**Hand-over after the visit: cargo quadcopter for work off the road**

The customer builds work drones and sells them to contractors who carry tools, feed and water up hillsides. They want a heavy-lift quadcopter, sold ready to fly, 120 a year.

What it must do:
- Lift 30 kg and hover with it for 20 minutes. Their chargers are for 14-cell lithium-ion packs, 51.8 V.
- Take the cargo they already have: boxes and tanks up to 200 x 320 mm and 400 mm high, held by four M6 screws on an 80 mm square.
- Weigh no more than 50 kg with batteries and no cargo, because two people lift it out of the van.
- Travel in a space 1.3 m square and 1.1 m high. Take off from a 3 m square mat. No tools between the two.
- Let the crew change batteries without tools. If one battery fails in the air, it must still come down under control with its load.
- Never need anyone near the propellers to make it live. The pilot must be able to cut the motors from a distance, and the crew must be able to lock them out at the aircraft.
- Show the pilot the view straight ahead and straight down.
- Land loaded on hard ground at 0.5 m/s with nothing to replace afterwards.
- Work in dust and drizzle.

Money: works cost of 12,000 euros without batteries, and at most 20,000 euros for tooling. They would rather carry a little weight than pay for exotic stock.

Their shop prints, welds, mills, bends sheet and tube, turns and assembles electronics. They also have regular suppliers for castings, mouldings, rubber, forgings, laser cutting, circuit boards, composites, grinding, heat treatment and finishing, and good catalogue houses for motors and connectors.

# The design

**Twenty minutes sets the propellers**

I start with the mass. My budget is 22.5 kg for the aircraft and 9.5 kg for each of two packs, 41.5 kg in all. Adding up the pieces gives about 3 kg more, so I size on 44.6 kg, or 74.6 kg with cargo. That is 732 N, or 183 N a rotor.

A 1,240 mm propeller sweeps 1.21 m². Ideal hover power is 183 N x 7.9 m/s, about 1.44 kW a rotor. At 61 % overall efficiency the four draw 9.4 kW. With the aircraft at its full 50 kg, which leaves room for the parachute named below, they draw 10.4 kW, and 20 minutes take 3.5 kWh. Two 33 Ah packs at 51.8 V would hold only 3.42 kWh. So each pack has 42 Ah, and the 4.35 kWh of the two last 25 minutes. That takes semi-solid lithium-ion cells: at 270 Wh/kg they weigh 8.1 kg a pack, which leaves 1.4 kg of the 9.5 kg for case, fuse and plug. Power goes with the inverse of diameter, so 1 m propellers would draw 12.9 kW and have the packs flat in 20.2 minutes. The big ones stay. With the shafts on a 1,830 mm diagonal, neighbours stand 1,294 mm apart and the discs clear each other by 54 mm.

The motors drive directly, with no gearbox to wear. I estimate 2,700 rpm at the full thrust of 370 N, so about 1,900 rpm in hover. At 85 % motor efficiency that takes 2,000 W / 199 rad/s = 10 N m, against 12 N m rated. With the aircraft at its full 50 kg it is 10.8 N m, so the windings' heat in a long hover has to be measured. Full thrust takes about 20 N m, which is the motor's whole peak rating. The lift leaves the shaft through a retainer under the lower 6002 bearing, which bears up against a shoulder in the stator carrier. Air enters under the motor's foot and leaves at the bell's rim.

**Arms that fold without loosening**

Spinning, the aircraft is 2.53 m wide, so the arms must fold. A vertical pin would let the arms swing level, but lift would then bend the joint across the pin, and any play there would tilt the rotor. I put an 8 mm pin level under the tube. Lift then shuts the joint: 370 N x 455 mm = 168 N m presses the upper faces together and pulls on the pin with about 2.2 kN. In double shear that is 22 MPa.

The lever on top only holds the arm up. An outer arm of about 3.5 kg at the rotor, in a 7 g landing, pulls its 6 mm latch pin with about 1.5 kN. The lever passes dead centre and an index plunger locks it. The folded pod hangs 208 mm above the floor, and the blades fold back along the arm.

The arm tube is 7075, 45 x 1.5 mm. Where it leaves the root the moment is 370 N x 645 mm = 239 N m. Over a section modulus of 2,160 mm³ that is 111 MPa, well under the 500 MPa or so at which it yields. Carbon tube with a 2 mm wall would save about 0.3 kg over the 2 m of arm tube. The parachute named below needs the 5 kg that the mass limit leaves, but the customer would rather carry a little weight than pay for exotic stock, so the tube stays aluminium.

The roots sit between two 2 mm 7075 plates, 56 mm apart. Each arm loads each plate with 290 N m / 58 mm = 5 kN, tension below and compression above. Six standoffs tie the plates. The two at the sides stay the top plate against buckling, which I estimate at three times full thrust. With a hatch and windows in the plate, that has to be proved by loading a frame.

**Room for the cargo, and somewhere for the batteries**

The cargo bolts to an 8 mm aluminium cross, hung 30 mm under the plates so that its face lies below plugs and camera leads. That face is 698 mm above the floor. A 400 mm tank ends 27 mm over the cross braces, and a 200 mm wide one has 10 mm each side at the leg sockets. The legs lean out 20° to a 750 mm track.

On the top plate, the packs would take the flight controller's place, and the canopy would come off at every change. I hang them outside the legs in sheet cages. Each slides on acetal rails onto a floating plug, behind a door with two over-centre latches. The lean makes gravity press the pack home.

**Power that nobody has to reach for**

Each pack joins the power board through an ideal diode, so a dead pack cannot drain the other. Hover takes about 180 A, and one pack can give 330 A (42 Ah at 8 C). The main switch has two separate channels, either of which carries the flight. A radio pulse latches them on, and a separate radio line drops them. A stop button at the tail locks them out while packs are changed, and releasing it makes nothing live.

The main sockets reach down through the lower plate with 3 mm of air at their sides, so damp gets in to the board. It is coated on both faces with acrylic lacquer once its sockets are soldered, with their mouths masked.

Two power leads and a signal lead run inside each arm, plugged at both ends, with slack across the fold and a rubber grip near each end. The speed controller lies in the pod under the motor, against metal.

The camera tilts from 15° up to 90° down. Even 100 g lying 5 mm off the axis needs only 0.005 N m, and the motor is rated at 0.03 N m.

**What 120 a year pays for**

Three mouldings come four to an aircraft and are simple to draw: the pod's belly, the skid tee and the side tee. At 480 a year they get moulds. The cross tee's socket slants, so no plain slide would free it, and it is printed in nylon powder. Die-cast pods would take too much of the tooling money, so pods, fold halves and hubs are milled, with inside corners that a cutter can reach. The canopy is vacuum formed over one form, with drafted sides. Plates and cages are laser cut, and the cages bent. Pins are turned, hardened and ground. Motor kits, blades, bearings, plugs, door latches and the electronics apart from the power board are bought.

**Putting it together and getting back in**

The lower plate comes first, with board, standoffs and cargo cross. The arms arrive complete with their motors and drop in on dowels. The landing gear is bonded on a flat table and screwed on from above. Then come arm plugs, closures, top plate, camera, cages, canopy and propellers, with the packs last. Two coin-slotted knobs release the canopy. Windows in the top plate let finger and thumb reach each arm's plug. A lid on each pod opens over the controller's plugs.

**Check against the hand-over**

- 30 kg: 1,480 N of thrust against 732 N, a factor of 2.0 on paper, or 1.9 with the aircraft at its full 50 kg. To be tested on a thrust stand, because the motor has no torque to spare at the top.
- 20 minutes: 25 by calculation with the aircraft at its full 50 kg, so 20 use 80 % of the charge. To be tested, and the first packs are to be weighed and loaded with 330 A, because their cells are dense for such a current.
- Cargo size and screws: met, with four M6 threads on an 80 mm square and the gaps above.
- 50 kg: 44.6 kg by adding up the pieces, without the parachute, which must fit in the 5 kg left. To be weighed.
- Van: met, about 1.1 m square with the blades laid back, and 0.92 m high with the arm levers up, against 1.3 m and 1.1 m. Mat: met, 2.53 m against 3 m. Neither change needs tools.
- Battery change without tools: met, as the door latches open by hand and each pack has a handle.
- Landing on one battery: 180 A, or about 200 A with the aircraft at 50 kg, against 330 A from the cells, to be tested in flight. The pack's plug is rated at 200 A, 400 A peak, so its heat is to be measured there too.
- Arming, remote stop and lock-out: provided, but the switch is to be tested at the full 500 A.
- View ahead and down: met, as the camera turns from level to 90° down. Its axis then passes 47 mm ahead of a 320 mm long tank, which hides the ground behind it.
- Landing at 0.5 m/s: I estimate 7 g without damage, to be tested. The gear is stiff. From about 0.9 m/s I expect the cross tees to slip and the plates to yield at the leg sockets, so both need a look after a hard landing.
- Dust and drizzle: canopy and pod lids have seals and the board is coated, but air blows through the motors. The pods' bellies have no gasket, though the controllers in them are potted and their plugs sealed. The packs' plugs, in slotted cages, and the main plugs are not sealed. To be tested with the board coated, water in the bellies and spray on those plugs, which need seals or covers if it gets in.
- Works cost and tooling: not costed. Both have to be worked out before release, against 12,000 euros without batteries and 20,000 euros. Aluminium tube, milled pods and only three moulds serve them.

One weakness comes with four rotors: losing one loses the aircraft. So that 75 kg can't drop unbraked on anyone, it needs a parachute that cuts the motors as it fires. That need is missed: the parachute's mass, mounting, cost and lowest useful height have to be worked out, and below that height people must keep out from under the aircraft. The model that follows doesn't have it yet, and it holds up the release.

design.py (build123d, millimetres) builds the pieces and their assembly, and ends with product, the parts list, where each made piece names the folder of its shop programs. Its other words: bodies: what moves as one, the first standing still; joins: how the copies of a body hold; joints: a tree, each at 0 in the pose drawn; stops: copies that meet at the end of a range; cables: drawn only; order: each copy with the way it comes from, and how far; show: about six seconds of the product at work; bends: pressed aside as the other moves; carries: the load of its use; yearly: how many are made in a year; spec: the ratings, loads, sizes and flows of such a product; drives: what moves each axis; tools: tool points with their payload; balances: it walks, flies, swims or balances. Part 1 of 4:

FILE: design.py
import functools
import math

from build123d import *


# ---------------------------------------------------------------- main sizes
ARM_Z = 766  # arm axes above the floor
ARM_ANGLES = [45, 135, 225, 315]  # rear right, rear left, front left, front right
FOLD_R = 460  # fold joints from the centre
MOTOR_R = 915
ROTOR_ANGLES = [91.5, 90, 87, 91.5]  # each propeller, from its arm
ROTOR_HANDS = [-1, 1, -1, 1]  # 1: counter-clockwise from above
CLEAR = {2.5: 2.9, 3: 3.4, 4: 4.5, 5: 5.5, 6: 6.6}  # clearance holes
LEAD_IN = 0.5
GLUE, TUBE_GLUE = 0.1, 0.25  # play of a bonded seat: between machined faces, and on a raw tube

# ---------------------------------------------------------------- centre frame
PLATE_T = 2
PLATE_PLAN = [(92, -195), (154, -103), (154, 103), (92, 195)]
HATCH_W, HATCH_L, HATCH_R = 96, 156, 20
PLUG_WINDOW, PLUG_WINDOW_Y = (64, 32, 10), 40  # finger and thumb reach both latches of an arm's plug through it
STANDOFF_SQUARE, PAYLOAD_SQUARE = 120, 80  # four M6 on each
STANDOFF_D, STANDOFF_TAP = 11, 14
SIDE_STANDOFF_X = 142  # one on each side stays the top plate between two roots
CLOSURE_T, SIDE_CLOSURE_X, SIDE_CLOSURE_L = 1, 149, 208
END_CLOSURE_Y, END_CLOSURE_L, WING_L, WING_ANGLE = 190, 172, 42, 56
TAIL_T = 2  # the rear closure is the stop button's panel
TAB_W, TAB_PITCH, TAB_PLAY = 16, 100, 0.3
SPIDER_T, SPIDER_ARM, SPIDER_SINK, KEY_HOLE = 8, 20, 14, 10
PAYLOAD_SPACER = (12, 6.4, 30)  # across, bore, long: the payload's face lies below plugs, gimbal plate and leads
BOARD_W, BOARD_L, BOARD_T, BOARD_CORNER, BOARD_LIFT = 104, 220, 2, 4, 8
BOARD_SPAN, BOARD_WING = 268, 88  # its two wings carry the power sockets
BOARD_HOLES = [(s * x, t * y) for x, y in ((45, 103), (128, 30)) for s in (-1, 1) for t in (-1, 1)] + [(0, -22), (0, 22)]
MAIN_PLUG, ARM_PLUG = (32, 14, 16, 6), (24, 12, 12, 4)  # wide, high, pitch of the poles, their solder pins
DATA_PIN, DATA_PITCH, DATA_OFFSET = 0.8, 2.5, 5.5  # the main socket's two poles for the pack's data
POWER_IN, POWER_OUT, POWER_KEY, SHROUD, BARB, PIN_ROOM, PIN_OUT = 12, 16, 3, 2, 0.6, 0.2, 1
BARB_Z, OVERTRAVEL = 5, 0.3  # behind a socket's mouth; the latches click so long before the plug is home
MAIN_SOCKET_X, MAIN_SOCKET_L, MAIN_WINDOW = 122, 18, (24, 46)  # under the board, through the lower plate
ARM_SOCKET_X, ARM_SOCKET_Y, ARM_SOCKET_L, ARM_PIN_BACK = 100, 23, 22, 17
BOARD_PLUGS, BOARD_PLUG_Y, BOARD_PLUG_PITCH = {"12 V": -36, "button": -18, "radio": 0, "pilot": 28}, 68, 2.5  # channel A, under the hatch; B is the same, turned half round
STOP_D, STOP_HOLE, STOP_TRAVEL = 16, 16.2, 4
STOP_COLLAR, STOP_HEAD, STOP_RISE, STOP_THREAD, STOP_DEEP = (20, 5), (30, 14), 27, 9.5, 28
STOP_TAB, STOP_TAB_PITCH = (2.8, 0.5, 6), (8.8, 13.3)
LEAD_GROMMET, SMALL_GROMMET = (16, 12, 20, 2), (12, 8, 15, 2)  # hole, bore, flange, its thickness
NOSE_Y, AERIAL_LEAD_X = -118, 48  # where the camera's and the aerials' leads pass the plates
DAMPER_D, DAMPER_H, DAMPER_HOLE, DAMPER_LIP = 15, 15, 7, (10, 1.5)
TRAY_DAMPERS = [(x, y) for x in (-62, 62) for y in (-24, 24)]
TRAY_W, TRAY_L, TRAY_T = 144, 68, 2
PILOT_W, PILOT_L, PILOT_H = 92, 46, 22  # flight controller
PILOT_HOLES = [(x, y) for x in (-38, 38) for y in (-16, 16)]
PILOT_SOCKETS = [-35, -21, -7, 7, 21, 35]
RADIO_Y, RADIO_W, RADIO_L, RADIO_H = 128, 66, 40, 18
RADIO_HOLES = [(-26, 0), (26, 0)]
RADIO_SOCKETS = [-24, -12, 0, 12, 24]
PLUG_W, PLUG_H, PLUG_L, PLUG_IN = 10, 5, 8, 5
PLUG_GRIP = 0.04

# ---------------------------------------------------------------- canopy
CANOPY_Z, CANOPY_WALL, CANOPY_DRAFT, CANOPY_CORNER, CANOPY_EDGE = 740, 1.8, 3, 10, 6
CANOPY_PLAN = [(98, -203), (163, -108), (163, 134), (102, 219)]
CANOPY_CROWN = [(-230, 62), (-204, 76), (-135, 105), (-80, 121), (-20, 133), (40, 140), (100, 139), (160, 128), (212, 107), (240, 92)]  # y, height
CANOPY_RIBS = [(0, 0), (14, 0), (26, -0.2), (33, -1.5), (41, -8), (52, -14), (67, -17), (82, -14), (95, -8), (104, -9), (114, -16), (126, -20), (142, -22), (158, -27), (180, -36)]  # x, fall from the crown
KNOB_SEATS = [(-135, 99), (160, 122)]  # y, height
SEAT_D, KNOB_D, KNOB_H, KNOB_EDGE, KNOB_STUD, KNOB_RELIEF = 26, 22, 9, 6, 10, (3.8, 1.5)
COIN_SLOT, POST_D, POST_TAP = (2, 2), 12, 11  # the slot in each knob: wide, deep
NOTCH_W, NOTCH_TOP, NOTCH_R = 59, 55.5, 3
TAIL_NOTCH_TOP = 50  # the stop button's head lies flush in this notch, which guards it
STRIP_T, STRIP_H, STRIP_PRESS, STRIP_ON_ROOT = 4, 5, 1.2, 1  # a sponge strip inside the canopy seals it to the top plate's rim and the roots

# ---------------------------------------------------------------- arm: x along it
TUBE_D, TUBE_WALL = 45, 1.5
ROOT_R, ROOT_SIZE, ROOT_BLOCK, ROOT_TAPER, ROOT_SPIGOT = 132, 56, 64, 74, 55
ROOT_BORE, ROOT_THROAT, ROOT_THROAT_X, ROOT_CORNER_D, ROOT_FILLET, TUBE_GAP = 50, 36, 104, 78, 1, 0.6
ROOT_HOLES, ROOT_DOWELS = [(8, 22.5), (44.5, 22.5), (34, -22.5), (44.5, -22.5)], [(8, -22.5), (26, 22.5)]  # no screw lies over a leg
ROOT_HANDS = [1, -1, 1, -1]  # -1: the root is turned over
DOWEL_D, DOWEL_L = 5, 10
LOWER_DOWEL_HOLE, TOP_DOWEL_HOLE = 5.05, 5.2  # the lower plate locates the roots; the top plate drops over their dowels, and its screws hold it
CROSS_AT, CROSS_HOLE = 36, 4.1  # two M4 screws clock and secure each bonded end of a tube, so far from it
ROOT_TAP, ROOT_WINDOW, ROOT_WINDOW_X = 9.5, (40, 26), 26
MAST_X, MAST_SEAT, MAST_SEAT_D = 116, 23, 25
MAST_D, MAST_L, MAST_BORE = 10, 69, 6
MAST_FOOT_D, MAST_FOOT_T, MAST_SPIGOT_D, MAST_PILOT, MAST_SPIGOT = 24, 3, 8, 3.5, 6.5
MAST_HOLES = [(x, y) for x in (-6, 6) for y in (-6, 6)]
PUCK_D, PUCK_BASE_H, PUCK_H = 62, 7, 13
PUCK_PLUG = (5.5, 10, 5)  # across, long, in its socket: it passes the mast
AERIAL_R, AERIAL_CLAMP_L, AERIAL_CLAMP_D, AERIAL_CLAMP_W, AERIAL_EAR, AERIAL_PAD = 285, 28, 53, 80, 8, 30
AERIAL_HOLES = [(x, y) for x in (-7, 7) for y in (-34, 34)]
AERIAL_PAD_W = 24
AERIAL_D, AERIAL_L, AERIAL_BASE, AERIAL_STUD = 8, 36, (12, 8), 6
CLAMP_GAP = 0.5  # each half of a split clamp stands off its middle

SLEEVE_D, SLEEVE_BORE = 51, 40
INNER_L, INNER_WEB, INNER_LUGS = 64, 12, 16
OUTER_L, OUTER_WEB, OUTER_LUGS = 82, 16, 32
HINGE_Z, HINGE_PIN, HINGE_LUG_R, FORK_FLOOR, HINGE_FORK, HINGE_TONGUE = -35, 8, 8, 8.5, 44, 22
HEEL_L, HEEL_ROOT, HEEL_TIP, HEEL_FILLET = 35, 14, 10, 6.2  # the heel's buffer stops the folded arm against the inner sleeve
BUFFER_REACH, BUFFER_D, BUFFER_H, BUFFER_STUD = 28, (15, 12.6), 10, 10
BUSH_D, BUSH_L, BUSH_FLANGE = 10, 9.5, 15
EAR_W, EAR_TOP, EAR_R, LEVER_W, LEVER_PLAY = 34, 47, 5, 20, 0.1
PIVOT_X, PIVOT_Z, LATCH_X, LATCH_Z, LATCH_PIN = -8.5, 37.5, 22, 39, 6  # the latch pin lies past dead centre
CAM_D, CAM_THROW, CAM_L, CAM_SLOT, CAM_SCREW_Y = 5.55, 0.16, 21, (1, 1), 13.5  # the latch pin's eccentric
LEVER_HEEL, LEVER_TOP, LEVER_L, LEVER_T, LEVER_KICK, LEVER_SLOT = 6.5, 11.5, 118, 8, 8, 7
INNER_FLOOR, OUTER_FLOOR = 29.5, PIVOT_Z - LEVER_HEEL
CATCH_X, CATCH_Z, CATCH_PIN, CATCH_HOLE, CATCH_STROKE, CATCH_THREAD = 9, 40, 4, 4.2, 4, 6.5  # an index plunger locks the shut lever
PIN_PLAY, PIN_HEAD_T, PIN_HEAD_RIM, PIN_TIP = 0.03, 2, 1.5, 2
HINGE_CLIP, LATCH_CLIP, CLIP_T, CLIP_GROOVE, CLIP_PLAY = 6, 5, 0.7, 0.75, 0.3  # DIN 6799
FOLD_RANGE, LEVER_RANGE = 90, 107
GRIP_T, GRIP_PRESS, GRIP_SLIT, GRIP_X = 5, 0.8, 1, 325  # the outer cable grip, from the fold
POWER_LEAD, SIGNAL_LEAD, PUCK_LEAD = (6.5, 7, -10), (3, 0, -4), (3, 0, 10)  # across, y and z in the tubes

# ---------------------------------------------------------------- pod: origin on the rotor axis, level with the arm's
POD_START, POD_TUBE_END, POD_NECK_END, POD_NOSE = -190, -115, -62, 68
POD_NECK_W, POD_W, POD_NOSE_R, POD_WALL = 52, 120, 40, 2.5
POD_STEPS = [(-82, 26), (-76, 40), (-58, 42), (-50, 53), (-18, 60)]
POD_TOP, DECK_Z, DECK_T, POD_TAP = 42, 32, 4, 7
FIN_GROOVES = [(4.15, 25), (12.45, 24), (20.75, 17)]  # y, floor
FIN_GROOVE_W = 6.5
CAP_HOLES = [(x, y) for x in (-179.5, -152.5, -125.5) for y in (-28, 28)]
CAP_BOSS_R, CAP_R, CAP_FLAT, CAP_EAR, CAP_SPOT, CAP_TAP = 4.5, 26, 25.6, 9, 8, 9
LOCATOR_X, LOCATOR_HOLE = -152.5, 3.2
BELLY_H, BELLY_WALL, BELLY_NECK_L, BELLY_DRAFT, BELLY_SEAT = 15, 2, 30, 1, 3
BELLY_HOLES = [(x, s * y) for x, y in ((-72, 33), (-16, 54), (52, 44)) for s in (-1, 1)]
LID_X, LID_L, LID_W, LID_H, LID_ROOF, LID_LIP, LID_SINK = -92, 44, 52, 14, 2, 1.5, 3.5
LID_HOLES = [(LID_X + x, y) for x in (-17.5, 17.5) for y in (-21, 21)]
POD_HATCH, POD_HATCH_R = (26, 36), 6
GASKET_W, GASKET_T, GASKET_PRESS, GASKET_PLAY = 4, 2, 0.6, 0.2
SEAL_W, SEAL_SIDE_PRESS, SEAL_PRESS = 24, 0.3, 1  # the phase leads enter the lid level, through this seal
LAMP_W, LAMP_H = 36, 14
ESC_X, ESC_L, ESC_W, ESC_H, ESC_TOP, ESC_EAR, LEDGE_Y = 12, 72, 66, 24, 21, 2.5, 26  # speed controller
ESC_HOLES = [(ESC_X + x, y) for x in (-24, 24) for y in (-39, 39)]
ESC_NOSE_X, ESC_NOSE_Z, ESC_TIER_W = -68, (-9, 7, 20), 40  # two tiers, whose sockets face the hatch
POWER_Z, PHASE_Z, THROTTLE_Y = -1, 13.5, 15.5
PHASE_PLUG, PHASE_PLUG_L, PHASE_PLUG_IN = (21, 8), 19, 8
PHASE_LEAD, PHASE_PITCH, PHASE_LEAD_Z, TERMINAL_R = 5, 7, 49, (44, 53)

# ---------------------------------------------------------------- motor: heights above the arm's axis
MOTOR_D, MOTOR_TOP, RING_Z, RING_TOP, RING_BORE = 120, 84, 56, 79, 116
STATOR_D, STATOR_BORE, STATOR_Z, STATOR_H, SLOTS, POLES, AIR_GAP = 110.6, 72, 57, 18, 36, 42, 0.5
FOOT_D, FOOT_H, CARRIER_D, SPIGOT_D, SPIGOT_H = 102, 10, 75, 38, 7
TOWER_D, TOWER_TOP, RIM_BORE, SPOKE_W, SPOKE_TOP = 39, 71, 67, 10, 50
INLET_W, INLET_H, INLET_R, OUTLET_W = 20, 7, 26, 32  # cooling air enters under the foot and leaves by the bell's rim
MOTOR_HOLE_R, MOTOR_TAP = 27, 11.5
SHAFT_D, BEARING_D, BEARING_H, SHOULDER_BORE, WAVE_H, WAVE_PRESS = 15, 32, 9, 27, 1.6, 0.3  # bearings 6002, clearance C3
JOURNAL_PRESS, BEARING_PRESS, BEARING_PLAY = 0.005, 0.025, 0.012  # seats k5, N7 and H6
CIRCLIP_T, CIRCLIP_GROOVE, CIRCLIP_SLOT, CIRCLIP_EDGE = 1.2, 33.7, 1.3, 2.7  # DIN 472, 32 x 1.2
CIRCLIP_LUG, CIRCLIP_BAND, CIRCLIP_HOLE, CIRCLIP_GAP = 5.4, 3.2, 2.5, 6.6
O_RING, O_RING_GROOVE = (31.5, 1.5), (34.5, 2)  # it keeps the upper bearing's sliding ring from creeping round
SPIGOT_END = DECK_Z - SPIGOT_H
LOW_BEARING_Z, TOP_BEARING_Z = SPIGOT_END + CIRCLIP_EDGE + CIRCLIP_SLOT, TOWER_TOP - BEARING_H
O_RING_Z = TOP_BEARING_Z + BEARING_H / 2
SHAFT_SEAT_D, SHAFT_PRESS, SHAFT_HEAD_D, SHAFT_HEAD_H, SHAFT_TAP, RACE_D, RETAINER_T = 16, 0.04, 20, 3, 15, 19.5, 3
SPACER_BORE, SPACER_L = 15.2, TOP_BEARING_Z - LOW_BEARING_Z - BEARING_H
BELL_SKIRT_Z, BELL_RIB_Z, BELL_WEB_Z, BELL_BOSS_D, BELL_BOSS_Z, BELL_RIBS = 75.5, 80, 82, 48, 73, 6

# ---------------------------------------------------------------- propeller
HUB_L, HUB_W, HUB_BASE, HUB_PLATE_T, HUB_BOSS = 100, 46, 5, 5, (32, 43)
HUB_HOLES = [(x, y) for x in (-10, 10) for y in (-15.5, 15.5)]
BLADE_PIVOT, BLADE_PIN, BLADE_PIN_HEAD, BLADE_PIN_SINK, BLADE_PIN_SEAT = 34, 8, (13, 1.5), (14, 1.6), (8.1, 2.5)
BLADE_PIN_PRESS, BLADE_PIN_CHAMFER = 0.03, 0.3
BLADE_PIN_RELIEF = (5.3, 8)  # its thread begins so deep, which gives the screw a length to stretch
EYE_D, EYE_H, EYE_BORE, WASHER_D, WASHER_T = 30, 10, 8.2, 30, 1
DISC_SPRING_OD, DISC_SPRING_ID, DISC_SPRING_T, DISC_SPRING_H0 = 20, 10.2, 0.5, 0.65  # DIN 2093 C 20
BLADE_PLAY, SPRING_SEAT = 0.2, (20.5, 0.6)  # a disc spring under the lower washer takes up this play and sets the blade's friction
HUB_H = HUB_BASE + BLADE_PLAY + EYE_H + 2 * WASHER_T
BLADE_RANGE = [-96, 92]  # its root meets the hub's boss
# Radius, straight edge, curved edge, pitch in degrees, thickness, camber, height of the chord's middle
BLADE_ROWS = [(40, -11, 11, 0, 9.2, 0, 0), (52, -15.5, 17.5, 1, 9.4, 0, 0), (70, -21.5, 26.5, 6, 9.6, 1, 0), (95, -25.5, 34.5, 12, 9.2, 2.5, 0), (130, -28, 42, 16, 8.6, 3.5, -1), (180, -29, 46.5, 17, 8.2, 4, -2),
              (230, -28.5, 46.5, 15.5, 7.8, 4, -3), (290, -27, 43, 13.5, 7.2, 3.5, -5), (350, -25, 37.5, 12, 6.4, 3, -7), (420, -21.5, 30, 10.5, 5.2, 2.5, -9), (490, -17.5, 22, 9.5, 4.1, 1.6, -11),
              (555, -13, 14.5, 8.5, 3, 1, -13), (620, -8, 7, 8, 2, 0.5, -15)]
BLADE_EDGE = 0.9
AEROFOIL = [(0, 0, 0), (0.05, 0.5, 0.25), (0.15, 0.85, 0.62), (0.35, 1, 1), (0.6, 0.85, 0.88), (0.85, 0.4, 0.42), (1, 0, 0)]  # share of the chord, of the thickness, of the camber

# ---------------------------------------------------------------- landing gear: x outward, z up the legs, from the skid's axis
TRACK, SKID_L, SKID_SLEEVE_D, SKID_SLEEVE_WALL, SKID_SLEEVE_L = 750, 680, 45, 8, 200
LEG_D, LEG_WALL, BRACE_D, BRACE_WALL = 30, 1.5, 28, 1.2
LEG_LEAN, LEG_Y, SIDE_BRACE_Z, CROSS_BRACE_Z = 20, 78, 205, 250
TEE_L, TEE_WALL, TEE_REACH, TEE_SEAT, CROSS_SEAT = 44, 3.5, 52, 17, 22
TEE_DRAFT, TEE_STOCK, PINCH_R, PINCH_W, SLIT = 0.6, 0.4, 23.5, 13, 1.5
SOCKET_W, SOCKET_L, SOCKET_SEAT, SOCKET_FLANGE, SOCKET_REACH, SOCKET_BORE = 36, 62, 12, 9, 34.5, 26
SOCKET_HOLES = [(x, y) for x in (-27.5, 27.5) for y in (-12, 12)]

# ---------------------------------------------------------------- battery cage, in the landing gear's frame
SHEET_T = 1.5
CAGE_X0, CAGE_X1, CAGE_Z0, CAGE_Z1, CAGE_W, CAGE_FLANGE = 20, 148, 420, 690, 182, 18
END_SLOT, END_SLOT_X, END_SLOT_Z, END_SLOT_PITCH = (82, 32), 86, 467, 59
LID_SLOT, LID_SLOT_X, LID_SLOT_Y = (72, 32), 82, 56
CAGE_RIVET_X, RIVET_HOLE = (40, 126), 3.1
CAGE_CLAMP_Z, CAGE_CLAMP_H, CAGE_CLAMP_Y, CAGE_CLAMP_TAP, CAGE_PINCH_X = (455, 655), 14, 19, 10, -24.5
DOOR_HINGE_Y, KNUCKLE_D, LEAF_T, LEAF_W, DOOR_HINGE_L, LEAF_HOLE = 48, 4.6, 1.1, 20, 40, (11.3, 12)  # butt hinge 40 x 40
DOOR_W, DOOR_FLANGE = 188, 12
DOOR_LATCH_Y, DOOR_LATCH_X, DOOR_LATCH_RISE, DOOR_LATCH_W, DOOR_LATCH_L, DOOR_LATCH_RIVET = 40, 134, 8, 24, 68, 7.5
DOOR_TAB, LATCH_PAD_T, LATCH_PAD_H, LATCH_PAD_PRESS, DOOR_LATCH_RANGE = 4, 4, 14, 0.3, 152  # the tabs end above the pivots, 16 degrees past dead centre
PAD_T, PAD_W, PAD_L, PAD_R, PAD_PRESS, DOOR_PAD_Z = 8, 22, 96, 3, 2.5, (460, 665)
RAIL_L, RAIL_W, RAIL_T, RAIL_RAMP, RAIL_PITCH, RAIL_PILOT, RAIL_HOLE, RAIL_PLAY = 110, 12, 6, (12, 3), 76, 2.4, 3.2, 0.5  # the pack slides on these
RAIL_X, FLOOR_RAIL_Y, BACK_RAIL_Y, BACK_RAIL_Z = 83, 75, 41, 555
PACK_PLUG_Z, PACK_PLUG, PACK_PLUG_PITCH, PACK_PLUG_IN, PACK_PLUG_TAIL, PLUG_FLOAT = 612, (38, 24), 56, 24, 20, 1.5
CONTACT_D, CONTACT_Y, CONTACT_SUNK, WELL_D, WELL_DEEP = 8, 8, 7, 12, 22  # each pin lies deep in a well of its own
DATA_CONTACT_D, DATA_CONTACT_Z, DATA_WELL_D = 2, 6.5, 4  # two more report the pack's cells, current and temperature
PLUG_BUSH = (8, 4.1, 11, 1.5)  # hole, bore, flange, its thickness
HANDLE_Z, HANDLE, HANDLE_BAR = 560, (110, 64, 28), (16, 8)  # sunk in the pack's face: wide, high, deep

# ---------------------------------------------------------------- camera
CAMERA_Y, CAMERA_Z, CAMERA_W, CAMERA_L, CAMERA_H, CAMERA_WALL, LENS_D = -207, 643, 42, 46, 44, 2.5, 18
GIMBAL_DAMPERS = [(x, y) for x in (-19, 19) for y in (-183, -103)]
GIMBAL_PLATE_W, GIMBAL_PLATE_Y, GIMBAL_SCREW_X = 56, (-219, -95), 7
TILT_MOTOR_D, TILT_ROTOR_L, TILT_STATOR_L, TILT_HOLE_R = 28, 8, 5, 8
FORK_T, FORK_W, FORK_BAR_Z, FORK_NECK = 3, 18, 40, 24

# ---------------------------------------------------------------- worked out
LOWER_Z = ARM_Z - ROOT_SIZE / 2 - PLATE_T  # underside of the lower plate
TOP_Z = ARM_Z + ROOT_SIZE / 2  # underside of the top plate
BOARD_Z = LOWER_Z + PLATE_T + BOARD_LIFT
PAYLOAD_Z = LOWER_Z - PAYLOAD_SPACER[2] - SPIDER_T
STRIP_Z = TOP_Z - STRIP_ON_ROOT - CANOPY_Z  # its foot, above the canopy's rim
SEAL_X, SEAL_H = LID_X + POD_HATCH[0] / 2, LID_H - LID_ROOF + SEAL_PRESS
PHASE_YS = [-PHASE_PITCH, 0, PHASE_PITCH]
DATA_PINS = [(s * DATA_PITCH / 2, DATA_OFFSET) for s in (-1, 1)]
PACK_POLES = [(CONTACT_D, WELL_D, [(0, -CONTACT_Y), (0, CONTACT_Y)]), (DATA_CONTACT_D, DATA_WELL_D, [(-DATA_CONTACT_Z, 0), (DATA_CONTACT_Z, 0)])]  # pin, well, places
TRAY_Z = TOP_Z + PLATE_T + DAMPER_H
GIMBAL_Z = LOWER_Z - DAMPER_H - PLATE_T
ROOT_L = ROOT_BLOCK + ROOT_TAPER + ROOT_SPIGOT
INNER_TUBE_R = ROOT_R + ROOT_BLOCK + ROOT_TAPER + TUBE_GAP
INNER_TUBE_L = FOLD_R - INNER_WEB - INNER_TUBE_R
OUTER_TUBE_L = MOTOR_R + POD_TUBE_END - FOLD_R - OUTER_WEB
LOCATOR_AT = MOTOR_R + LOCATOR_X - FOLD_R - OUTER_WEB
LEAN = math.radians(LEG_LEAN)
LEG_TOP = (LOWER_Z - SKID_SLEEVE_D / 2) / math.cos(LEAN)  # along the leg, to the lower plate
SOCKET_X = TRACK / 2 - LEG_TOP * math.sin(LEAN)
LEG_L = LEG_TOP - SOCKET_SEAT - TEE_SEAT
SIDE_BRACE_L = 2 * (LEG_Y - TEE_SEAT)
CROSS_BRACE_L = TRACK - 2 * CROSS_BRACE_Z * math.sin(LEAN) - 2 * CROSS_SEAT
DOOR_X = CAGE_X1 - SHEET_T  # the door's inner face
KNUCKLE_X, KNUCKLE_Z = DOOR_X - KNUCKLE_D / 2, CAGE_Z0 + SHEET_T + KNUCKLE_D / 2
DOOR_SETBACK = KNUCKLE_D / 2 + SHEET_T  # door and floor end so far from the pin that the open door hangs free
DOOR_LATCH_Z = CAGE_Z1 + DOOR_LATCH_RISE
PACK_X0, PACK_X1 = CAGE_X0 + SHEET_T + RAIL_T, DOOR_X - PAD_T + PAD_PRESS
PACK_W = CAGE_W - 4 * SHEET_T - 2 * (RAIL_T + RAIL_PLAY)
PACK_Z0, PACK_Z1 = CAGE_Z0 + SHEET_T + RAIL_T, CAGE_Z1 - SHEET_T - RAIL_T - RAIL_PLAY
SIDE_RAIL_Z = [END_SLOT_Z + k * END_SLOT_PITCH for k in (0.5, 2.5)]  # behind the webs between the slots
RAIL_SCREW_X = [RAIL_X + s * RAIL_PITCH / 2 for s in (-1, 1)]
CLOSURE_H = ROOT_SIZE - TAB_PLAY
AERIAL_LEADS = [(s * AERIAL_LEAD_X, RADIO_Y) for s in (1, -1)]
STANDOFF_HOLES, PAYLOAD_HOLES = [[(x * side / 2, y * side / 2) for x in (-1, 1) for y in (-1, 1)] for side in (STANDOFF_SQUARE, PAYLOAD_SQUARE)]
SIDE_STANDOFFS = [(s * SIDE_STANDOFF_X, 0) for s in (-1, 1)]
FRAME_STANDOFFS = STANDOFF_HOLES + SIDE_STANDOFFS
MOTOR_HOLES = [(x * MOTOR_HOLE_R / math.sqrt(2), y * MOTOR_HOLE_R / math.sqrt(2)) for x in (-1, 1) for y in (-1, 1)]
FRAME_ROOT_HOLES, FRAME_DOWELS = [[tuple(Vector(ROOT_R + x, hand * y).rotate(Axis.Z, a))[:2] for a, hand in zip(ARM_ANGLES, ROOT_HANDS) for x, y in holes] for holes in (ROOT_HOLES, ROOT_DOWELS)]
FRAME_SOCKET_HOLES = [(s * (SOCKET_X + x), leg + y) for s in (1, -1) for leg in (-LEG_Y, LEG_Y) for x, y in SOCKET_HOLES]
POST_LENGTHS = [CANOPY_Z + z - CANOPY_WALL - TOP_Z - PLATE_T for _, z in KNOB_SEATS]

UP = (Align.CENTER, Align.CENTER, Align.MIN)
DOWN = (Align.CENTER, Align.CENTER, Align.MAX)


def both_sides(half):
    """A closed outline from its half at +x."""
    return [*half, *[(-x, y) for x, y in half[::-1]]]


def corners_near(sketch, *points):
    return [sketch.vertices().sort_by_distance((*p, 0))[0] for p in points]


def tapped(size, depth):
    """A blind tapped hole along -z: the thread at its major diameter, then the tap drill and its point."""
    pitch = {3: 0.5, 4: 0.7, 5: 0.8, 6: 1}[size]
    core, floor = (size - pitch) / 2, depth + 2 * pitch
    with BuildPart() as hole:
        with BuildSketch(Plane.XZ):
            Polygon((0, 0), (0, -floor - core * math.tan(math.radians(20))), (core, -floor), (core, -depth), (size / 2, -depth), (size / 2, 0), align=None)
        revolve(axis=Axis.Z)
    return hole.part


def reamed(d, depth):
    """A blind reamed hole along -z, with the drilled end under it."""
    core, floor = d / 2 - 0.1, depth + 1
    return turned([(0, 0), (0, -floor - core * math.tan(math.radians(20))), (core, -floor), (core, -depth), (d / 2, -depth), (d / 2, 0)])


def turned(outline, axis=Axis.Z):
    """A solid of revolution from its half section: (radius, place along the axis)."""
    with BuildPart() as solid:
        with BuildSketch(Plane.XZ):
            Polygon(*(outline if axis == Axis.Z else [(x, r) for r, x in outline]), align=None)
        revolve(axis=axis)
    return solid.part


def tube(d, wall, length):
    with BuildPart() as piece:
        with BuildSketch():
            Circle(d / 2)
            Circle(d / 2 - wall, mode=Mode.SUBTRACT)
        extrude(amount=length)
    return piece.part


# ================================================================ centre frame
def canopy_inside(z, inset=0):
    """The canopy's inner wall, so high above its rim."""
    with BuildSketch() as plan:
        Polygon(*both_sides(CANOPY_PLAN), align=None)
        offset(amount=-CANOPY_WALL - z * math.tan(math.radians(CANOPY_DRAFT)) - inset, kind=Kind.INTERSECTION)
        fillet(plan.vertices(), CANOPY_CORNER - CANOPY_WALL - inset)
    return plan.sketch


def plate_holes(dowel_hole):
    """What both plates have: holes for roots, standoffs and aerial leads, and slots for the closures' tabs."""
    with BuildSketch() as holes:
        for places, d in ((FRAME_ROOT_HOLES, CLEAR[5]), (FRAME_DOWELS, dowel_hole), (FRAME_STANDOFFS, CLEAR[6]), (AERIAL_LEADS, SMALL_GROMMET[0])):
            with Locations(*places):
                Circle(d / 2)
        with GridLocations(2 * SIDE_CLOSURE_X + CLOSURE_T, TAB_PITCH, 2, 2):
            Rectangle(CLOSURE_T + 1, TAB_W + TAB_PLAY)
        for y, wide in ((CLOSURE_T / 2 - END_CLOSURE_Y, CLOSURE_T + 1), (END_CLOSURE_Y - TAIL_T / 2, TAIL_T + TAB_PLAY)):
            with Locations((0, y)), GridLocations(TAB_PITCH, 0, 2, 1):
                Rectangle(TAB_W + TAB_PLAY, wide)
    return holes.sketch


def make_lower_plate():
    with BuildPart() as plate:
        with BuildSketch() as plan:
            Polygon(*both_sides(PLATE_PLAN), align=None)
            fillet(plan.vertices(), 6)
            add(plate_holes(LOWER_DOWEL_HOLE), mode=Mode.SUBTRACT)
            for places, d in ((FRAME_SOCKET_HOLES, CLEAR[5]), (BOARD_HOLES, CLEAR[3]), (GIMBAL_DAMPERS, DAMPER_HOLE), ([(0, NOSE_Y)], LEAD_GROMMET[0])):
                with Locations(*places):
                    Circle(d / 2, mode=Mode.SUBTRACT)
            with GridLocations(2 * MAIN_SOCKET_X, 0, 2, 1):
                RectangleRounded(*MAIN_WINDOW, 2, mode=Mode.SUBTRACT)
        extrude(amount=PLATE_T)
    return plate.part


def make_top_plate():
    """Its rim follows the canopy and presses into the sponge strip."""
    with BuildPart() as plate:
        with BuildSketch():
            add(canopy_inside(TOP_Z + PLATE_T / 2 - CANOPY_Z, STRIP_T - STRIP_PRESS))
            add(plate_holes(TOP_DOWEL_HOLE), mode=Mode.SUBTRACT)
            RectangleRounded(HATCH_W, HATCH_L, HATCH_R, mode=Mode.SUBTRACT)
            with GridLocations(2 * ARM_SOCKET_X, 2 * PLUG_WINDOW_Y, 2, 2):
                RectangleRounded(*PLUG_WINDOW, mode=Mode.SUBTRACT)
            for places, d in ((TRAY_DAMPERS, DAMPER_HOLE), ([(x, RADIO_Y + y) for x, y in RADIO_HOLES], CLEAR[3]), ([(0, y) for y, _ in KNOB_SEATS], CLEAR[5]),
                              (FRAME_SOCKET_HOLES, KEY_HOLE)):  # the legs' screws go in through these
                with Locations(*places):
                    Circle(d / 2, mode=Mode.SUBTRACT)
        extrude(amount=PLATE_T)
    return plate.part


def make_side_closure():
    """Lies flat; its tabs stand in slots of both plates."""
    with BuildPart() as closure:
        with BuildSketch():
            Rectangle(SIDE_CLOSURE_L, CLOSURE_H)
            with GridLocations(TAB_PITCH, 0, 2, 1):
                Rectangle(TAB_W, ROOT_SIZE + 2 * PLATE_T)
        extrude(amount=CLOSURE_T)
    return closure.part


def bent_section(points, thickness):
    """The section of a sheet whose outer face runs through the points, turning left; inner radius one thickness."""
    with BuildSketch() as section:
        with BuildLine():
            outer = FilletPolyline(*points, radius=2 * thickness)
            ways = [(Vector(b) - Vector(a)).normalized() for a, b in zip(points, points[1:])]
            lefts = [Vector(-w.Y, w.X) for w in (ways[0], *ways, ways[-1])]
            inside = [Vector(p) + (a + b) * (thickness / (1 + a.dot(b))) for p, a, b in zip(points, lefts, lefts[1:])]
            inner = FilletPolyline(*inside, radius=thickness)
            Line(points[0], inside[0])
            Line(points[-1], inside[-1])
        make_face()
    return section.sketch


WING = (END_CLOSURE_L / 2 + WING_L * math.cos(math.radians(WING_ANGLE)), WING_L * math.sin(math.radians(WING_ANGLE)))
END_CLOSURE_PATH = [(-WING[0], WING[1]), (-END_CLOSURE_L / 2, 0), (END_CLOSURE_L / 2, 0), WING]


def end_closure(thickness):
    with BuildPart() as closure:
        extrude(bent_section(END_CLOSURE_PATH, thickness), CLOSURE_H / 2, both=True)
        with Locations((0, thickness / 2)), GridLocations(TAB_PITCH, 0, 2, 1):
            Box(TAB_W, thickness, ROOT_SIZE + 2 * PLATE_T)
    return closure.part


def make_end_closure():
    return end_closure(CLOSURE_T)


def make_tail_closure():
    """The stop button faces aft in it, clear of the cargo"""
    with BuildPart() as closure:
        add(end_closure(TAIL_T))
        Cylinder(STOP_HOLE / 2, 4 * TAIL_T, rotation=(90, 0, 0), mode=Mode.SUBTRACT)
    return closure.part


def pillar(d, length, size, depth):
    with BuildPart() as piece:
        Cylinder(d / 2, length, align=UP)
        chamfer(piece.edges().filter_by(GeomType.CIRCLE), LEAD_IN)
        with Locations(Pos(0, 0, length), Rot(180, 0, 0)):
            add(tapped(size, depth), mode=Mode.SUBTRACT)
    return piece.part


def make_standoff():
    return pillar(STANDOFF_D, ROOT_SIZE, 6, STANDOFF_TAP)


def make_front_post():
    return pillar(POST_D, POST_LENGTHS[0], 5, POST_TAP)


def make_rear_post():
    return pillar(POST_D, POST_LENGTHS[1], 5, POST_TAP)


def make_hardpoint():
    """A cargo box or tank up to 200 x 320 x 400 bolts to its four free M6 holes. It hangs on spacers under the standoffs, with its own screws sunk"""
    with BuildPart() as spider:
        with BuildSketch() as plan:
            for angle in (45, -45):
                SlotCenterToCenter(STANDOFF_SQUARE * math.sqrt(2), SPIDER_ARM, rotation=angle)
            fillet([v for v in plan.vertices() if Vector(v).length < SPIDER_ARM], 6)
            with Locations(*PAYLOAD_HOLES):
                Circle(3, mode=Mode.SUBTRACT)
        extrude(amount=SPIDER_T)
        with Locations(Rot(180, 0, 0)), Locations(*STANDOFF_HOLES):
            CounterSinkHole(CLEAR[6] / 2, SPIDER_SINK / 2, counter_sink_angle=90)
    return spider.part


def board_plan():
    with BuildSketch() as plan:
        Rectangle(BOARD_W, BOARD_L)
        Rectangle(BOARD_SPAN, BOARD_WING)
        fillet(plan.vertices(), BOARD_CORNER)
    return plan.sketch


def make_power_board():
    """Joins both packs through ideal diodes, precharges and switches the drives by two separate channels, and carries four fused regulators. It is lacquered once its sockets are soldered, with their mouths masked"""
    with BuildPart() as board:
        with BuildSketch():
            add(board_plan())
            with Locations(*BOARD_HOLES):
                Circle(1.6, mode=Mode.SUBTRACT)
            with GridLocations(2 * MAIN_SOCKET_X, 0, 2, 1), GridLocations(0, MAIN_PLUG[2], 1, 2):
                Circle((MAIN_PLUG[3] + PIN_ROOM) / 2, mode=Mode.SUBTRACT)
            with GridLocations(2 * (MAIN_SOCKET_X + DATA_OFFSET), DATA_PITCH, 2, 2):
                Circle((DATA_PIN + PIN_ROOM) / 2, mode=Mode.SUBTRACT)
            with GridLocations(2 * ARM_SOCKET_X, 2 * (ARM_SOCKET_Y - ARM_PIN_BACK), 2, 2), GridLocations(ARM_PLUG[2], 0, 2, 1):
                Circle((ARM_PLUG[3] + PIN_ROOM) / 2, mode=Mode.SUBTRACT)
        extrude(amount=BOARD_T)
    return board.part


def make_tray():
    with BuildPart() as tray:
        with BuildSketch():
            RectangleRounded(TRAY_W, TRAY_L, 10)
            RectangleRounded(56, 30, 8, mode=Mode.SUBTRACT)
            for places, d in ((TRAY_DAMPERS, DAMPER_HOLE), (PILOT_HOLES, CLEAR[3])):
                with Locations(*places):
                    Circle(d / 2, mode=Mode.SUBTRACT)
        extrude(amount=TRAY_T)
    return tray.part


# ================================================================ canopy
@functools.cache
def canopy_body(inset=0.0, sink=0.0):
    """The canopy as a solid, inset from its outer skin and running sink below its rim."""
    ribs = [(-x, z) for x, z in CANOPY_RIBS[:0:-1]] + CANOPY_RIBS
    with BuildPart() as sky:
        for y, crown in CANOPY_CROWN:
            with BuildSketch(Plane.XZ.offset(-y)):
                with BuildLine():
                    roof = Spline([(x, crown + z - 1.05 * inset) for x, z in ribs])
                    Polyline(roof @ 1, (ribs[-1][0], 200), (ribs[0][0], 200), roof @ 0)
                make_face()
        loft()
    with BuildPart() as body:
        with BuildSketch(Plane.XY.offset(-sink)):
            Polygon(*both_sides(CANOPY_PLAN), align=None)
            if inset:
                offset(amount=sink * math.tan(math.radians(CANOPY_DRAFT)) - inset, kind=Kind.INTERSECTION)
        extrude(amount=160 + sink, taper=CANOPY_DRAFT)
        fillet([e for e in body.edges() if e.bounding_box().size.Z > 100], CANOPY_CORNER - inset)
        add(sky.part, mode=Mode.SUBTRACT)
        fillet(body.faces().filter_by(GeomType.BSPLINE).sort_by(SortBy.AREA)[-1].edges(), CANOPY_EDGE - inset)
        for y, z in KNOB_SEATS:
            with Locations((0, y, z - inset)):
                Cone(SEAT_D / 2 + inset / 2, SEAT_D / 2 + inset / 2 + 14, 20, align=UP, mode=Mode.SUBTRACT)
    return body.part


def make_canopy():
    with BuildPart() as canopy:
        add(canopy_body())
        add(canopy_body(CANOPY_WALL, 2), mode=Mode.SUBTRACT)
        for angle in ARM_ANGLES[:2]:
            with BuildSketch(Plane.YZ.rotated((0, 0, angle))):
                RectangleRounded(NOTCH_W, 2 * NOTCH_TOP, NOTCH_R)
            extrude(amount=300, both=True, mode=Mode.SUBTRACT)
        with BuildSketch(Plane.XZ):
            RectangleRounded(NOTCH_W, 2 * TAIL_NOTCH_TOP, NOTCH_R)
        extrude(amount=-300, mode=Mode.SUBTRACT)
        with Locations(*[(0, y, z) for y, z in KNOB_SEATS]):
            Cylinder(CLEAR[5] / 2, 10, mode=Mode.SUBTRACT)
    return canopy.part


def knob_blank():
    """As turned."""
    relief, wide = KNOB_RELIEF
    with BuildPart() as knob:
        with BuildSketch(Plane.XZ) as side:
            with BuildLine():
                Polyline((0, KNOB_H), (0, -KNOB_STUD), (2, -KNOB_STUD), (2.5, 0.5 - KNOB_STUD), (2.5, -wide), (relief / 2, -wide), (relief / 2, 0), (KNOB_D / 2, 0), (KNOB_D / 2, KNOB_H), close=True)
            make_face()
            fillet(corners_near(side, (KNOB_D / 2, KNOB_H)), KNOB_EDGE)
        revolve(axis=Axis.Z)
    return knob.part


def make_canopy_knob():
    with BuildPart() as knob:
        add(knob_blank())
        with Locations((0, 0, KNOB_H)):
            Box(KNOB_D, *COIN_SLOT, align=DOWN, mode=Mode.SUBTRACT)  # a coin turns it in its recess
    return knob.part


# ================================================================ arm
ROOT_MOUTH = ROOT_BLOCK + ROOT_TAPER
ROOT_FLAT = [(0, ROOT_SIZE / 2), (ROOT_BLOCK, ROOT_SIZE / 2), (ROOT_MOUTH, TUBE_D / 2 + 0.1)]
SPIGOT_R, ROOT_CROSS_X = TUBE_D / 2 - TUBE_WALL - TUBE_GLUE / 2, ROOT_MOUTH + TUBE_GAP + CROSS_AT


def root_blank():
    """As turned."""
    bore, throat = ROOT_BORE / 2, ROOT_THROAT / 2
    with BuildPart() as root:
        with BuildSketch(Plane.XZ) as side:
            Polygon((0, bore + LEAD_IN), (LEAD_IN, bore), (ROOT_BLOCK + 10, bore), (ROOT_THROAT_X, throat), (ROOT_L - LEAD_IN, throat), (ROOT_L, throat + LEAD_IN), (ROOT_L, SPIGOT_R - LEAD_IN),
                    (ROOT_L - 1, SPIGOT_R), (ROOT_MOUTH, SPIGOT_R), (ROOT_MOUTH, TUBE_D / 2), (ROOT_BLOCK, ROOT_CORNER_D / 2), (0, ROOT_CORNER_D / 2), align=None)
            fillet(corners_near(side, (ROOT_MOUTH, SPIGOT_R)), ROOT_FILLET)
        revolve(axis=Axis.X)
    return root.part


@functools.cache
def make_arm_root():
    """A square block between the plates that runs out into the round of the tube, which is bonded on its spigot."""
    half, flats = ROOT_SIZE / 2, [*ROOT_FLAT, (ROOT_L, ROOT_FLAT[-1][1])]
    with BuildPart() as root:
        add(root_blank())
        for plane in (Plane.XY, Plane.XZ):
            with BuildSketch(plane):
                Polygon(*flats, *[(x, -y) for x, y in flats[::-1]], align=None)
            extrude(amount=ROOT_SIZE, both=True, mode=Mode.INTERSECT)
        with BuildSketch(Plane.XZ):  # lightening
            with Locations((ROOT_WINDOW_X, 0)):
                RectangleRounded(*ROOT_WINDOW, 8)
        extrude(amount=ROOT_SIZE, both=True, mode=Mode.SUBTRACT)
        for places, hole in ((ROOT_HOLES, tapped(5, ROOT_TAP)), (ROOT_DOWELS, reamed(DOWEL_D, DOWEL_L - PLATE_T + 1))):
            with Locations(*[Pos(x, y, half) for x, y in places], *[Pos(x, y, -half) * Rot(180, 0, 0) for x, y in places]):
                add(hole, mode=Mode.SUBTRACT)
        with Locations((ROOT_CROSS_X, 0)):
            Cylinder(2, TUBE_D, rotation=(90, 0, 0), mode=Mode.SUBTRACT)
    return root.part


def make_mast_root():
    """The front right root, with a seat, a pilot hole and four M3 holes for the mast."""
    with BuildPart() as root:
        add(make_arm_root(), rotation=(180, 0, 0))
        with Locations((MAST_X, 0, MAST_SEAT)):
            Cylinder(MAST_SEAT_D / 2, 10, align=UP, mode=Mode.SUBTRACT)
            Cylinder(MAST_SPIGOT_D / 2, 10, align=DOWN, mode=Mode.SUBTRACT)
            with Locations(*MAST_HOLES):
                Cylinder(1.5, 10, align=DOWN, mode=Mode.SUBTRACT)
    return root.part


def make_mast():
    """A hollow stem on a screwed foot; the puck's base is bonded on its spigot."""
    bore, r, top = MAST_BORE / 2, (MAST_SPIGOT_D - GLUE) / 2, MAST_L + MAST_SPIGOT
    with BuildPart() as mast:
        add(turned([(bore, -MAST_PILOT), (r - 0.3, -MAST_PILOT), (r, 0.3 - MAST_PILOT), (r, 0), (MAST_FOOT_D / 2, 0), (MAST_FOOT_D / 2, MAST_FOOT_T), (MAST_D / 2 + LEAD_IN, MAST_FOOT_T),
                    (MAST_D / 2, MAST_FOOT_T + LEAD_IN), (MAST_D / 2, MAST_L), (r, MAST_L), (r, top - 0.3), (r - 0.3, top), (bore, top)]))
        with Locations(*MAST_HOLES):
            Hole(CLEAR[3] / 2)
    return mast.part


def make_puck_base():
    with BuildPart() as base:
        Cylinder(PUCK_D / 2, PUCK_BASE_H, align=UP)
        chamfer(base.edges().group_by(Axis.Z)[0], 1.5)
        Hole(MAST_SPIGOT_D / 2)
    return base.part


def arm_tube(length, crossed):
    """With holes for the cross screws at these places."""
    with BuildPart() as piece:
        add(tube(TUBE_D, TUBE_WALL, length))
        with Locations(*[(0, 0, z) for z in crossed]):
            Cylinder(CROSS_HOLE / 2, 2 * TUBE_D, rotation=(90, 0, 0), mode=Mode.SUBTRACT)
    return piece.part


def make_inner_tube():
    return arm_tube(INNER_TUBE_L, (CROSS_AT, INNER_TUBE_L - CROSS_AT))


def make_outer_tube():
    with BuildPart() as piece:
        add(arm_tube(OUTER_TUBE_L, [CROSS_AT]))
        with Locations(Pos(TUBE_D / 2, 0, LOCATOR_AT) * Rot(0, 90, 0)):
            Cylinder(LOCATOR_HOLE / 2, 10, mode=Mode.SUBTRACT)
    return piece.part


GRIP_HOLES = sorted({(d, s * y, z) for d, y, z in (POWER_LEAD, SIGNAL_LEAD) for s in (-1, 1)})


def grip_plan(bore, holes):
    """A slit runs from each hole to the rim, so that the grip goes round finished leads."""
    with BuildSketch() as plan:
        Circle((bore + GRIP_PRESS) / 2)
        for d, y, z in holes:
            with Locations((y, z)):
                Circle(d / 2, mode=Mode.SUBTRACT)
                Rectangle(bore, GRIP_SLIT, rotation=math.degrees(math.atan2(z, y)) if y else 90, align=(Align.MIN, Align.CENTER), mode=Mode.SUBTRACT)
    return plan.sketch


def make_cable_grip():
    """Pushed into the outer tube's end: it holds the leads, so that their plugs take no pull"""
    with BuildPart() as grip:
        extrude(grip_plan(TUBE_D - 2 * TUBE_WALL, GRIP_HOLES), GRIP_T)
    return grip.part


def make_root_grip():
    """The like in the root's inner mouth, with a hole for the satellite receiver's lead"""
    with BuildPart() as grip:
        extrude(grip_plan(ROOT_BORE, [*GRIP_HOLES, PUCK_LEAD]), GRIP_T)
    return grip.part


def aerial_clamp(hole):
    with BuildPart() as half:
        with BuildSketch(Plane.YZ) as end:
            Circle(AERIAL_CLAMP_D / 2)
            Rectangle(AERIAL_CLAMP_W, 2 * AERIAL_EAR)
            Rectangle(AERIAL_PAD_W, 2 * AERIAL_PAD)
            fillet([v for v in end.vertices() if v.Y > 1 and abs(Vector(v).length - AERIAL_CLAMP_D / 2) < 0.01], 4.2)
            Circle(TUBE_D / 2, mode=Mode.SUBTRACT)
            with Locations((0, CLAMP_GAP)):
                Rectangle(100, 100, align=(Align.CENTER, Align.MAX), mode=Mode.SUBTRACT)
        extrude(amount=AERIAL_CLAMP_L / 2, both=True)
        with Locations(*AERIAL_HOLES):
            Hole(hole / 2)
        Hole(2.5)  # M5 in the pad, for an aerial
    return half.part


def make_aerial_clamp():
    return aerial_clamp(CLEAR[4])


def make_aerial_strap():
    return aerial_clamp(4)

def fold_half(way, length, web, lugs, under, floor):
    """A sleeve for the tube, from the joint face at x = 0 along way, with the lever's ears on top and a lug of width under below."""
    r, seat, top = SLEEVE_D / 2, (TUBE_D + TUBE_GLUE) / 2, HINGE_Z + HINGE_LUG_R
    with BuildPart() as half:
        with BuildSketch(Plane.YZ) as end:
            Circle(r)
            Rectangle(EAR_W, EAR_TOP, align=(Align.CENTER, Align.MIN))
            Rectangle(under, -top, align=(Align.CENTER, Align.MAX))
            fillet([v for v in end.vertices() if abs(v.Y) > 1 and abs(Vector(v).length - r) < 0.01], 4.2)
            with Locations((0, floor)):
                Rectangle(LEVER_W + 2 * LEVER_PLAY, EAR_TOP, align=(Align.CENTER, Align.MIN), mode=Mode.SUBTRACT)
        extrude(amount=way * lugs)
        fillet(half.edges().filter_by(Axis.Y).group_by(Axis.Z)[-1], EAR_R)
        with BuildSketch(Plane.XZ) as lug:
            with Locations((0, HINGE_Z)):
                Circle(HINGE_LUG_R)
                Rectangle(HINGE_LUG_R, HINGE_LUG_R, align=(Align.MIN if way > 0 else Align.MAX, Align.MIN))
                if way > 0:
                    Polygon((0, HINGE_LUG_R), (0, -HEEL_L), (HEEL_TIP, -HEEL_L), (HEEL_ROOT, -HINGE_LUG_R), (HEEL_ROOT, HINGE_LUG_R), align=None)
            if way > 0:
                fillet(corners_near(lug, (0, HINGE_Z - HINGE_LUG_R)), HEEL_FILLET)
                fillet(corners_near(lug, (HEEL_TIP, HINGE_Z - HEEL_L)), 4)
        extrude(amount=under / 2, both=True)
        add(turned([(0, way * lugs), (r, way * lugs), (r, way * (length - LEAD_IN)), (r - LEAD_IN, way * length), (0, way * length)], Axis.X))
        add(turned([(0, 0), (SLEEVE_BORE / 2 + 1, 0), (SLEEVE_BORE / 2, way), (SLEEVE_BORE / 2, way * web), (seat, way * web), (seat, way * (length - LEAD_IN)),
                    (seat + LEAD_IN, way * length), (0, way * length)], Axis.X), mode=Mode.SUBTRACT)
        with Locations((way * (web + CROSS_AT), 0)):
            Cylinder(2, 2 * SLEEVE_D, rotation=(90, 0, 0), mode=Mode.SUBTRACT)
    return half.part


FORK_GAP = HINGE_TONGUE + 2 + 0.25  # the tongue, two bush flanges and play


def make_fold_inner():
    with BuildPart() as half:
        add(fold_half(-1, INNER_L, INNER_WEB, INNER_LUGS, HINGE_FORK, INNER_FLOOR))
        with Locations((0, 0, HINGE_Z + FORK_FLOOR)):
            Box(2 * INNER_LUGS, FORK_GAP, 20, align=DOWN, mode=Mode.SUBTRACT)
        with BuildSketch(Plane.XZ):
            with Locations((0, HINGE_Z)):
                Circle(HINGE_PIN / 2)
            with Locations((PIVOT_X, PIVOT_Z)):
                Circle(LATCH_PIN / 2)
        extrude(amount=SLEEVE_D, both=True, mode=Mode.SUBTRACT)
    return half.part


def make_fold_outer():
    with BuildPart() as half:
        add(fold_half(1, OUTER_L, OUTER_WEB, OUTER_LUGS, HINGE_TONGUE, OUTER_FLOOR))
        with BuildSketch(Plane.XZ):
            with Locations((0, HINGE_Z)):
                Circle(BUSH_D / 2)
            with Locations((LATCH_X, LATCH_Z)):
                Circle(LATCH_PIN / 2)
        extrude(amount=SLEEVE_D, both=True, mode=Mode.SUBTRACT)
        with Locations(Pos(CATCH_X, 0, CATCH_Z) * Rot(-90, 0, 0)):
            Cylinder(3, EAR_W, align=UP, mode=Mode.SUBTRACT)
        with Locations(Pos(0, 0, HINGE_Z - BUFFER_REACH) * Rot(0, 90, 0)):
            Cylinder(2, HEEL_ROOT, align=UP, mode=Mode.SUBTRACT)
        with Locations((LATCH_X, CAM_SCREW_Y, LATCH_Z)):
            Cylinder(1.5, EAR_TOP, align=UP, mode=Mode.SUBTRACT)
    return half.part


def make_fold_lever():
    """Origin on its pivot. Its slot draws the latch pin, and with it the outer half, home, and passes dead centre as it shuts."""
    flank, pin_z, under = LATCH_X - PIVOT_X + CAM_D / 2, LATCH_Z - PIVOT_Z, LEVER_TOP - LEVER_T
    knee, hook = LEVER_L - 34, flank + 8
    with BuildPart() as lever:
        with BuildSketch(Plane.XZ) as side:
            Polygon((-LEVER_HEEL, -LEVER_HEEL), (hook, -LEVER_HEEL), (hook + 8, under), (knee, under), (LEVER_L, under + LEVER_KICK + 2), (LEVER_L, LEVER_TOP + LEVER_KICK),
                    (knee, LEVER_TOP), (-LEVER_HEEL, LEVER_TOP), align=None)
            fillet(corners_near(side, (-LEVER_HEEL, -LEVER_HEEL), (-LEVER_HEEL, LEVER_TOP), (hook + 8, under)), LEVER_HEEL)
            fillet(corners_near(side, (knee, under), (knee, LEVER_TOP)), 30)
            fillet(side.vertices().group_by(Axis.X)[-1], 2)
            with Locations((flank - LEVER_SLOT / 2, pin_z - 10)):
                SlotCenterToCenter(20, LEVER_SLOT, rotation=90, mode=Mode.SUBTRACT)
            Circle(LATCH_PIN / 2, mode=Mode.SUBTRACT)
            with Locations((CATCH_X - PIVOT_X, CATCH_Z - PIVOT_Z)):
                Circle(CATCH_HOLE / 2, mode=Mode.SUBTRACT)  # the safety catch enters here, once the lever is home
        extrude(amount=LEVER_W / 2, both=True)
        with BuildSketch():  # pointed tip
            for s in (-1, 1):
                Polygon(*[(LEVER_L - 14, s * LEVER_W / 2), (LEVER_L, s * 4), (LEVER_L, s * LEVER_W / 2)][::s], align=None)
        extrude(amount=30, mode=Mode.SUBTRACT)
    return lever.part


def headed_pin(d, grip, groove, stock=0):
    """Head above z = 0, a groove for a DIN 6799 clip below the grip. With stock on its shank, as it is turned."""
    r, head, clip, c = (d - PIN_PLAY) / 2 + stock, d / 2 + PIN_HEAD_RIM, -grip - CLIP_PLAY, LEAD_IN + stock
    end = clip - CLIP_GROOVE - PIN_TIP
    return turned([(0, PIN_HEAD_T), (0, end), (r - c, end), (r, end + c), (r, end + PIN_TIP), (groove / 2, end + PIN_TIP), (groove / 2, clip), (r, clip), (r, 0),
                   (head, 0), (head, PIN_HEAD_T - LEAD_IN), (head - LEAD_IN, PIN_HEAD_T)])


def make_hinge_pin():
    return headed_pin(HINGE_PIN, HINGE_FORK, HINGE_CLIP)


def make_lever_pin():
    return headed_pin(LATCH_PIN, EAR_W, LATCH_CLIP)


def make_latch_pin():
    """Its middle is an eccentric. It is turned by its slot until the lever shuts with about 30 N at the tip, and a set screw locks it"""
    with BuildPart() as pin:
        add(headed_pin(LATCH_PIN, EAR_W, LATCH_CLIP))
        with BuildSketch(Plane.XY.offset(-EAR_W / 2)):
            Circle(LATCH_PIN)
            with Locations((0, CAM_THROW)):
                Circle(CAM_D / 2, mode=Mode.SUBTRACT)
        extrude(amount=CAM_L / 2, both=True, mode=Mode.SUBTRACT)
        with Locations((0, 0, PIN_HEAD_T)):
            Box(2 * LATCH_PIN, *CAM_SLOT, align=DOWN, mode=Mode.SUBTRACT)
    return pin.part


# ================================================================ pod
def saddle_plan(end):
    """The tube clamp from above, with its six screw bosses."""
    with BuildSketch() as plan:
        with Locations((POD_START, 0)):
            Rectangle(end - POD_START, POD_NECK_W, align=(Align.MIN, Align.CENTER))
        with Locations(*CAP_HOLES):
            Circle(CAP_BOSS_R)
        fillet([v for v in plan.vertices() if POD_START + 1 < v.X < end - 1 and abs(abs(v.Y) - POD_NECK_W / 2) < 0.01], 6.2)
    return plan.sketch


@functools.cache
def pod_plan(inset=0.0):
    """The controller's housing from above."""
    half = [(POD_TUBE_END, POD_NECK_W / 2), *POD_STEPS, (POD_NOSE, POD_W / 2)]
    with BuildSketch() as plan:
        Polygon(*[(x, -y) for x, y in half], *half[::-1], align=None)
        fillet(plan.vertices().group_by(Axis.X)[-1], POD_NOSE_R)
        fillet(corners_near(plan, *[(x, s * y) for x, y in POD_STEPS for s in (-1, 1)]), 8)
        if inset:
            offset(amount=-inset)
    return plan.sketch


def rounded_room(room, radius):
    """What a cutter of that radius reaches of a room."""
    return offset(offset(room, -radius), radius)


def make_pod():
    """One housing for tube clamp, motor seat and speed controller, open below; its walls and fins shed the controller's heat."""
    ceiling = DECK_Z - DECK_T
    with BuildSketch() as room:
        add(pod_plan(POD_WALL))
        with Locations(*BELLY_HOLES):
            Circle(4.5, mode=Mode.SUBTRACT)
    room = rounded_room(room.sketch, 4.2)
    with BuildSketch() as bay:
        add(room)
        with Locations((ESC_X, 0)), GridLocations(0, 2 * LEDGE_Y + 40, 1, 2):
            RectangleRounded(62, 40, 4, mode=Mode.SUBTRACT)  # the controller's case lies on these ledges, on heat-sink paste
    bay = rounded_room(bay.sketch, 4.1)
    with BuildPart() as pod:
        extrude(pod_plan(), DECK_Z)
        extrude(saddle_plan(POD_TUBE_END), POD_TOP)
        with Locations(((POD_TUBE_END + POD_NECK_END) / 2, 0)):
            Box(POD_NECK_END - POD_TUBE_END, POD_NECK_W, POD_TOP, align=UP)
        extrude(room, ESC_TOP, dir=(0, 0, 1), mode=Mode.SUBTRACT)
        extrude(bay, ceiling, dir=(0, 0, 1), mode=Mode.SUBTRACT)
        with Locations(Pos(POD_START, 0, 0) * Rot(0, 90, 0)):
            Cylinder(TUBE_D / 2, POD_TUBE_END - POD_START + 8, align=UP, mode=Mode.SUBTRACT)
        for y, floor in FIN_GROOVES:
            with BuildSketch(Plane.XY.offset(floor)):
                with Locations((POD_START, y), (POD_START, -y)):
                    SlotOverall(2 * (POD_TUBE_END - POD_START - 3), FIN_GROOVE_W)
            extrude(amount=POD_TOP, mode=Mode.SUBTRACT)
        with BuildSketch():
            Circle(SPIGOT_D / 2)
            with Locations(*MOTOR_HOLES):
                Circle(CLEAR[5] / 2)
            with Locations((LID_X, 0)):
                RectangleRounded(*POD_HATCH, POD_HATCH_R)
        extrude(amount=POD_TOP, mode=Mode.SUBTRACT)
        with Locations((POD_NOSE, 0)):
            Box(12, LAMP_W, LAMP_H, align=UP, mode=Mode.SUBTRACT)
        for places, z, size, depth in ((CAP_HOLES, 0, 4, CAP_TAP), (BELLY_HOLES, 0, 3, POD_TAP), (ESC_HOLES, ESC_TOP, 3, POD_TAP)):
            with Locations(*[Pos(x, y, z) * Rot(180, 0, 0) for x, y in places]):
                add(tapped(size, depth), mode=Mode.SUBTRACT)
        with Locations(*[(x, y, POD_TOP) for x, y in LID_HOLES]):
            add(tapped(3, POD_TAP), mode=Mode.SUBTRACT)
        with Locations((0, 0, DECK_Z)):
            Cone(SPIGOT_D / 2, SPIGOT_D / 2 + LEAD_IN, LEAD_IN, align=DOWN, mode=Mode.SUBTRACT)
    return pod.part
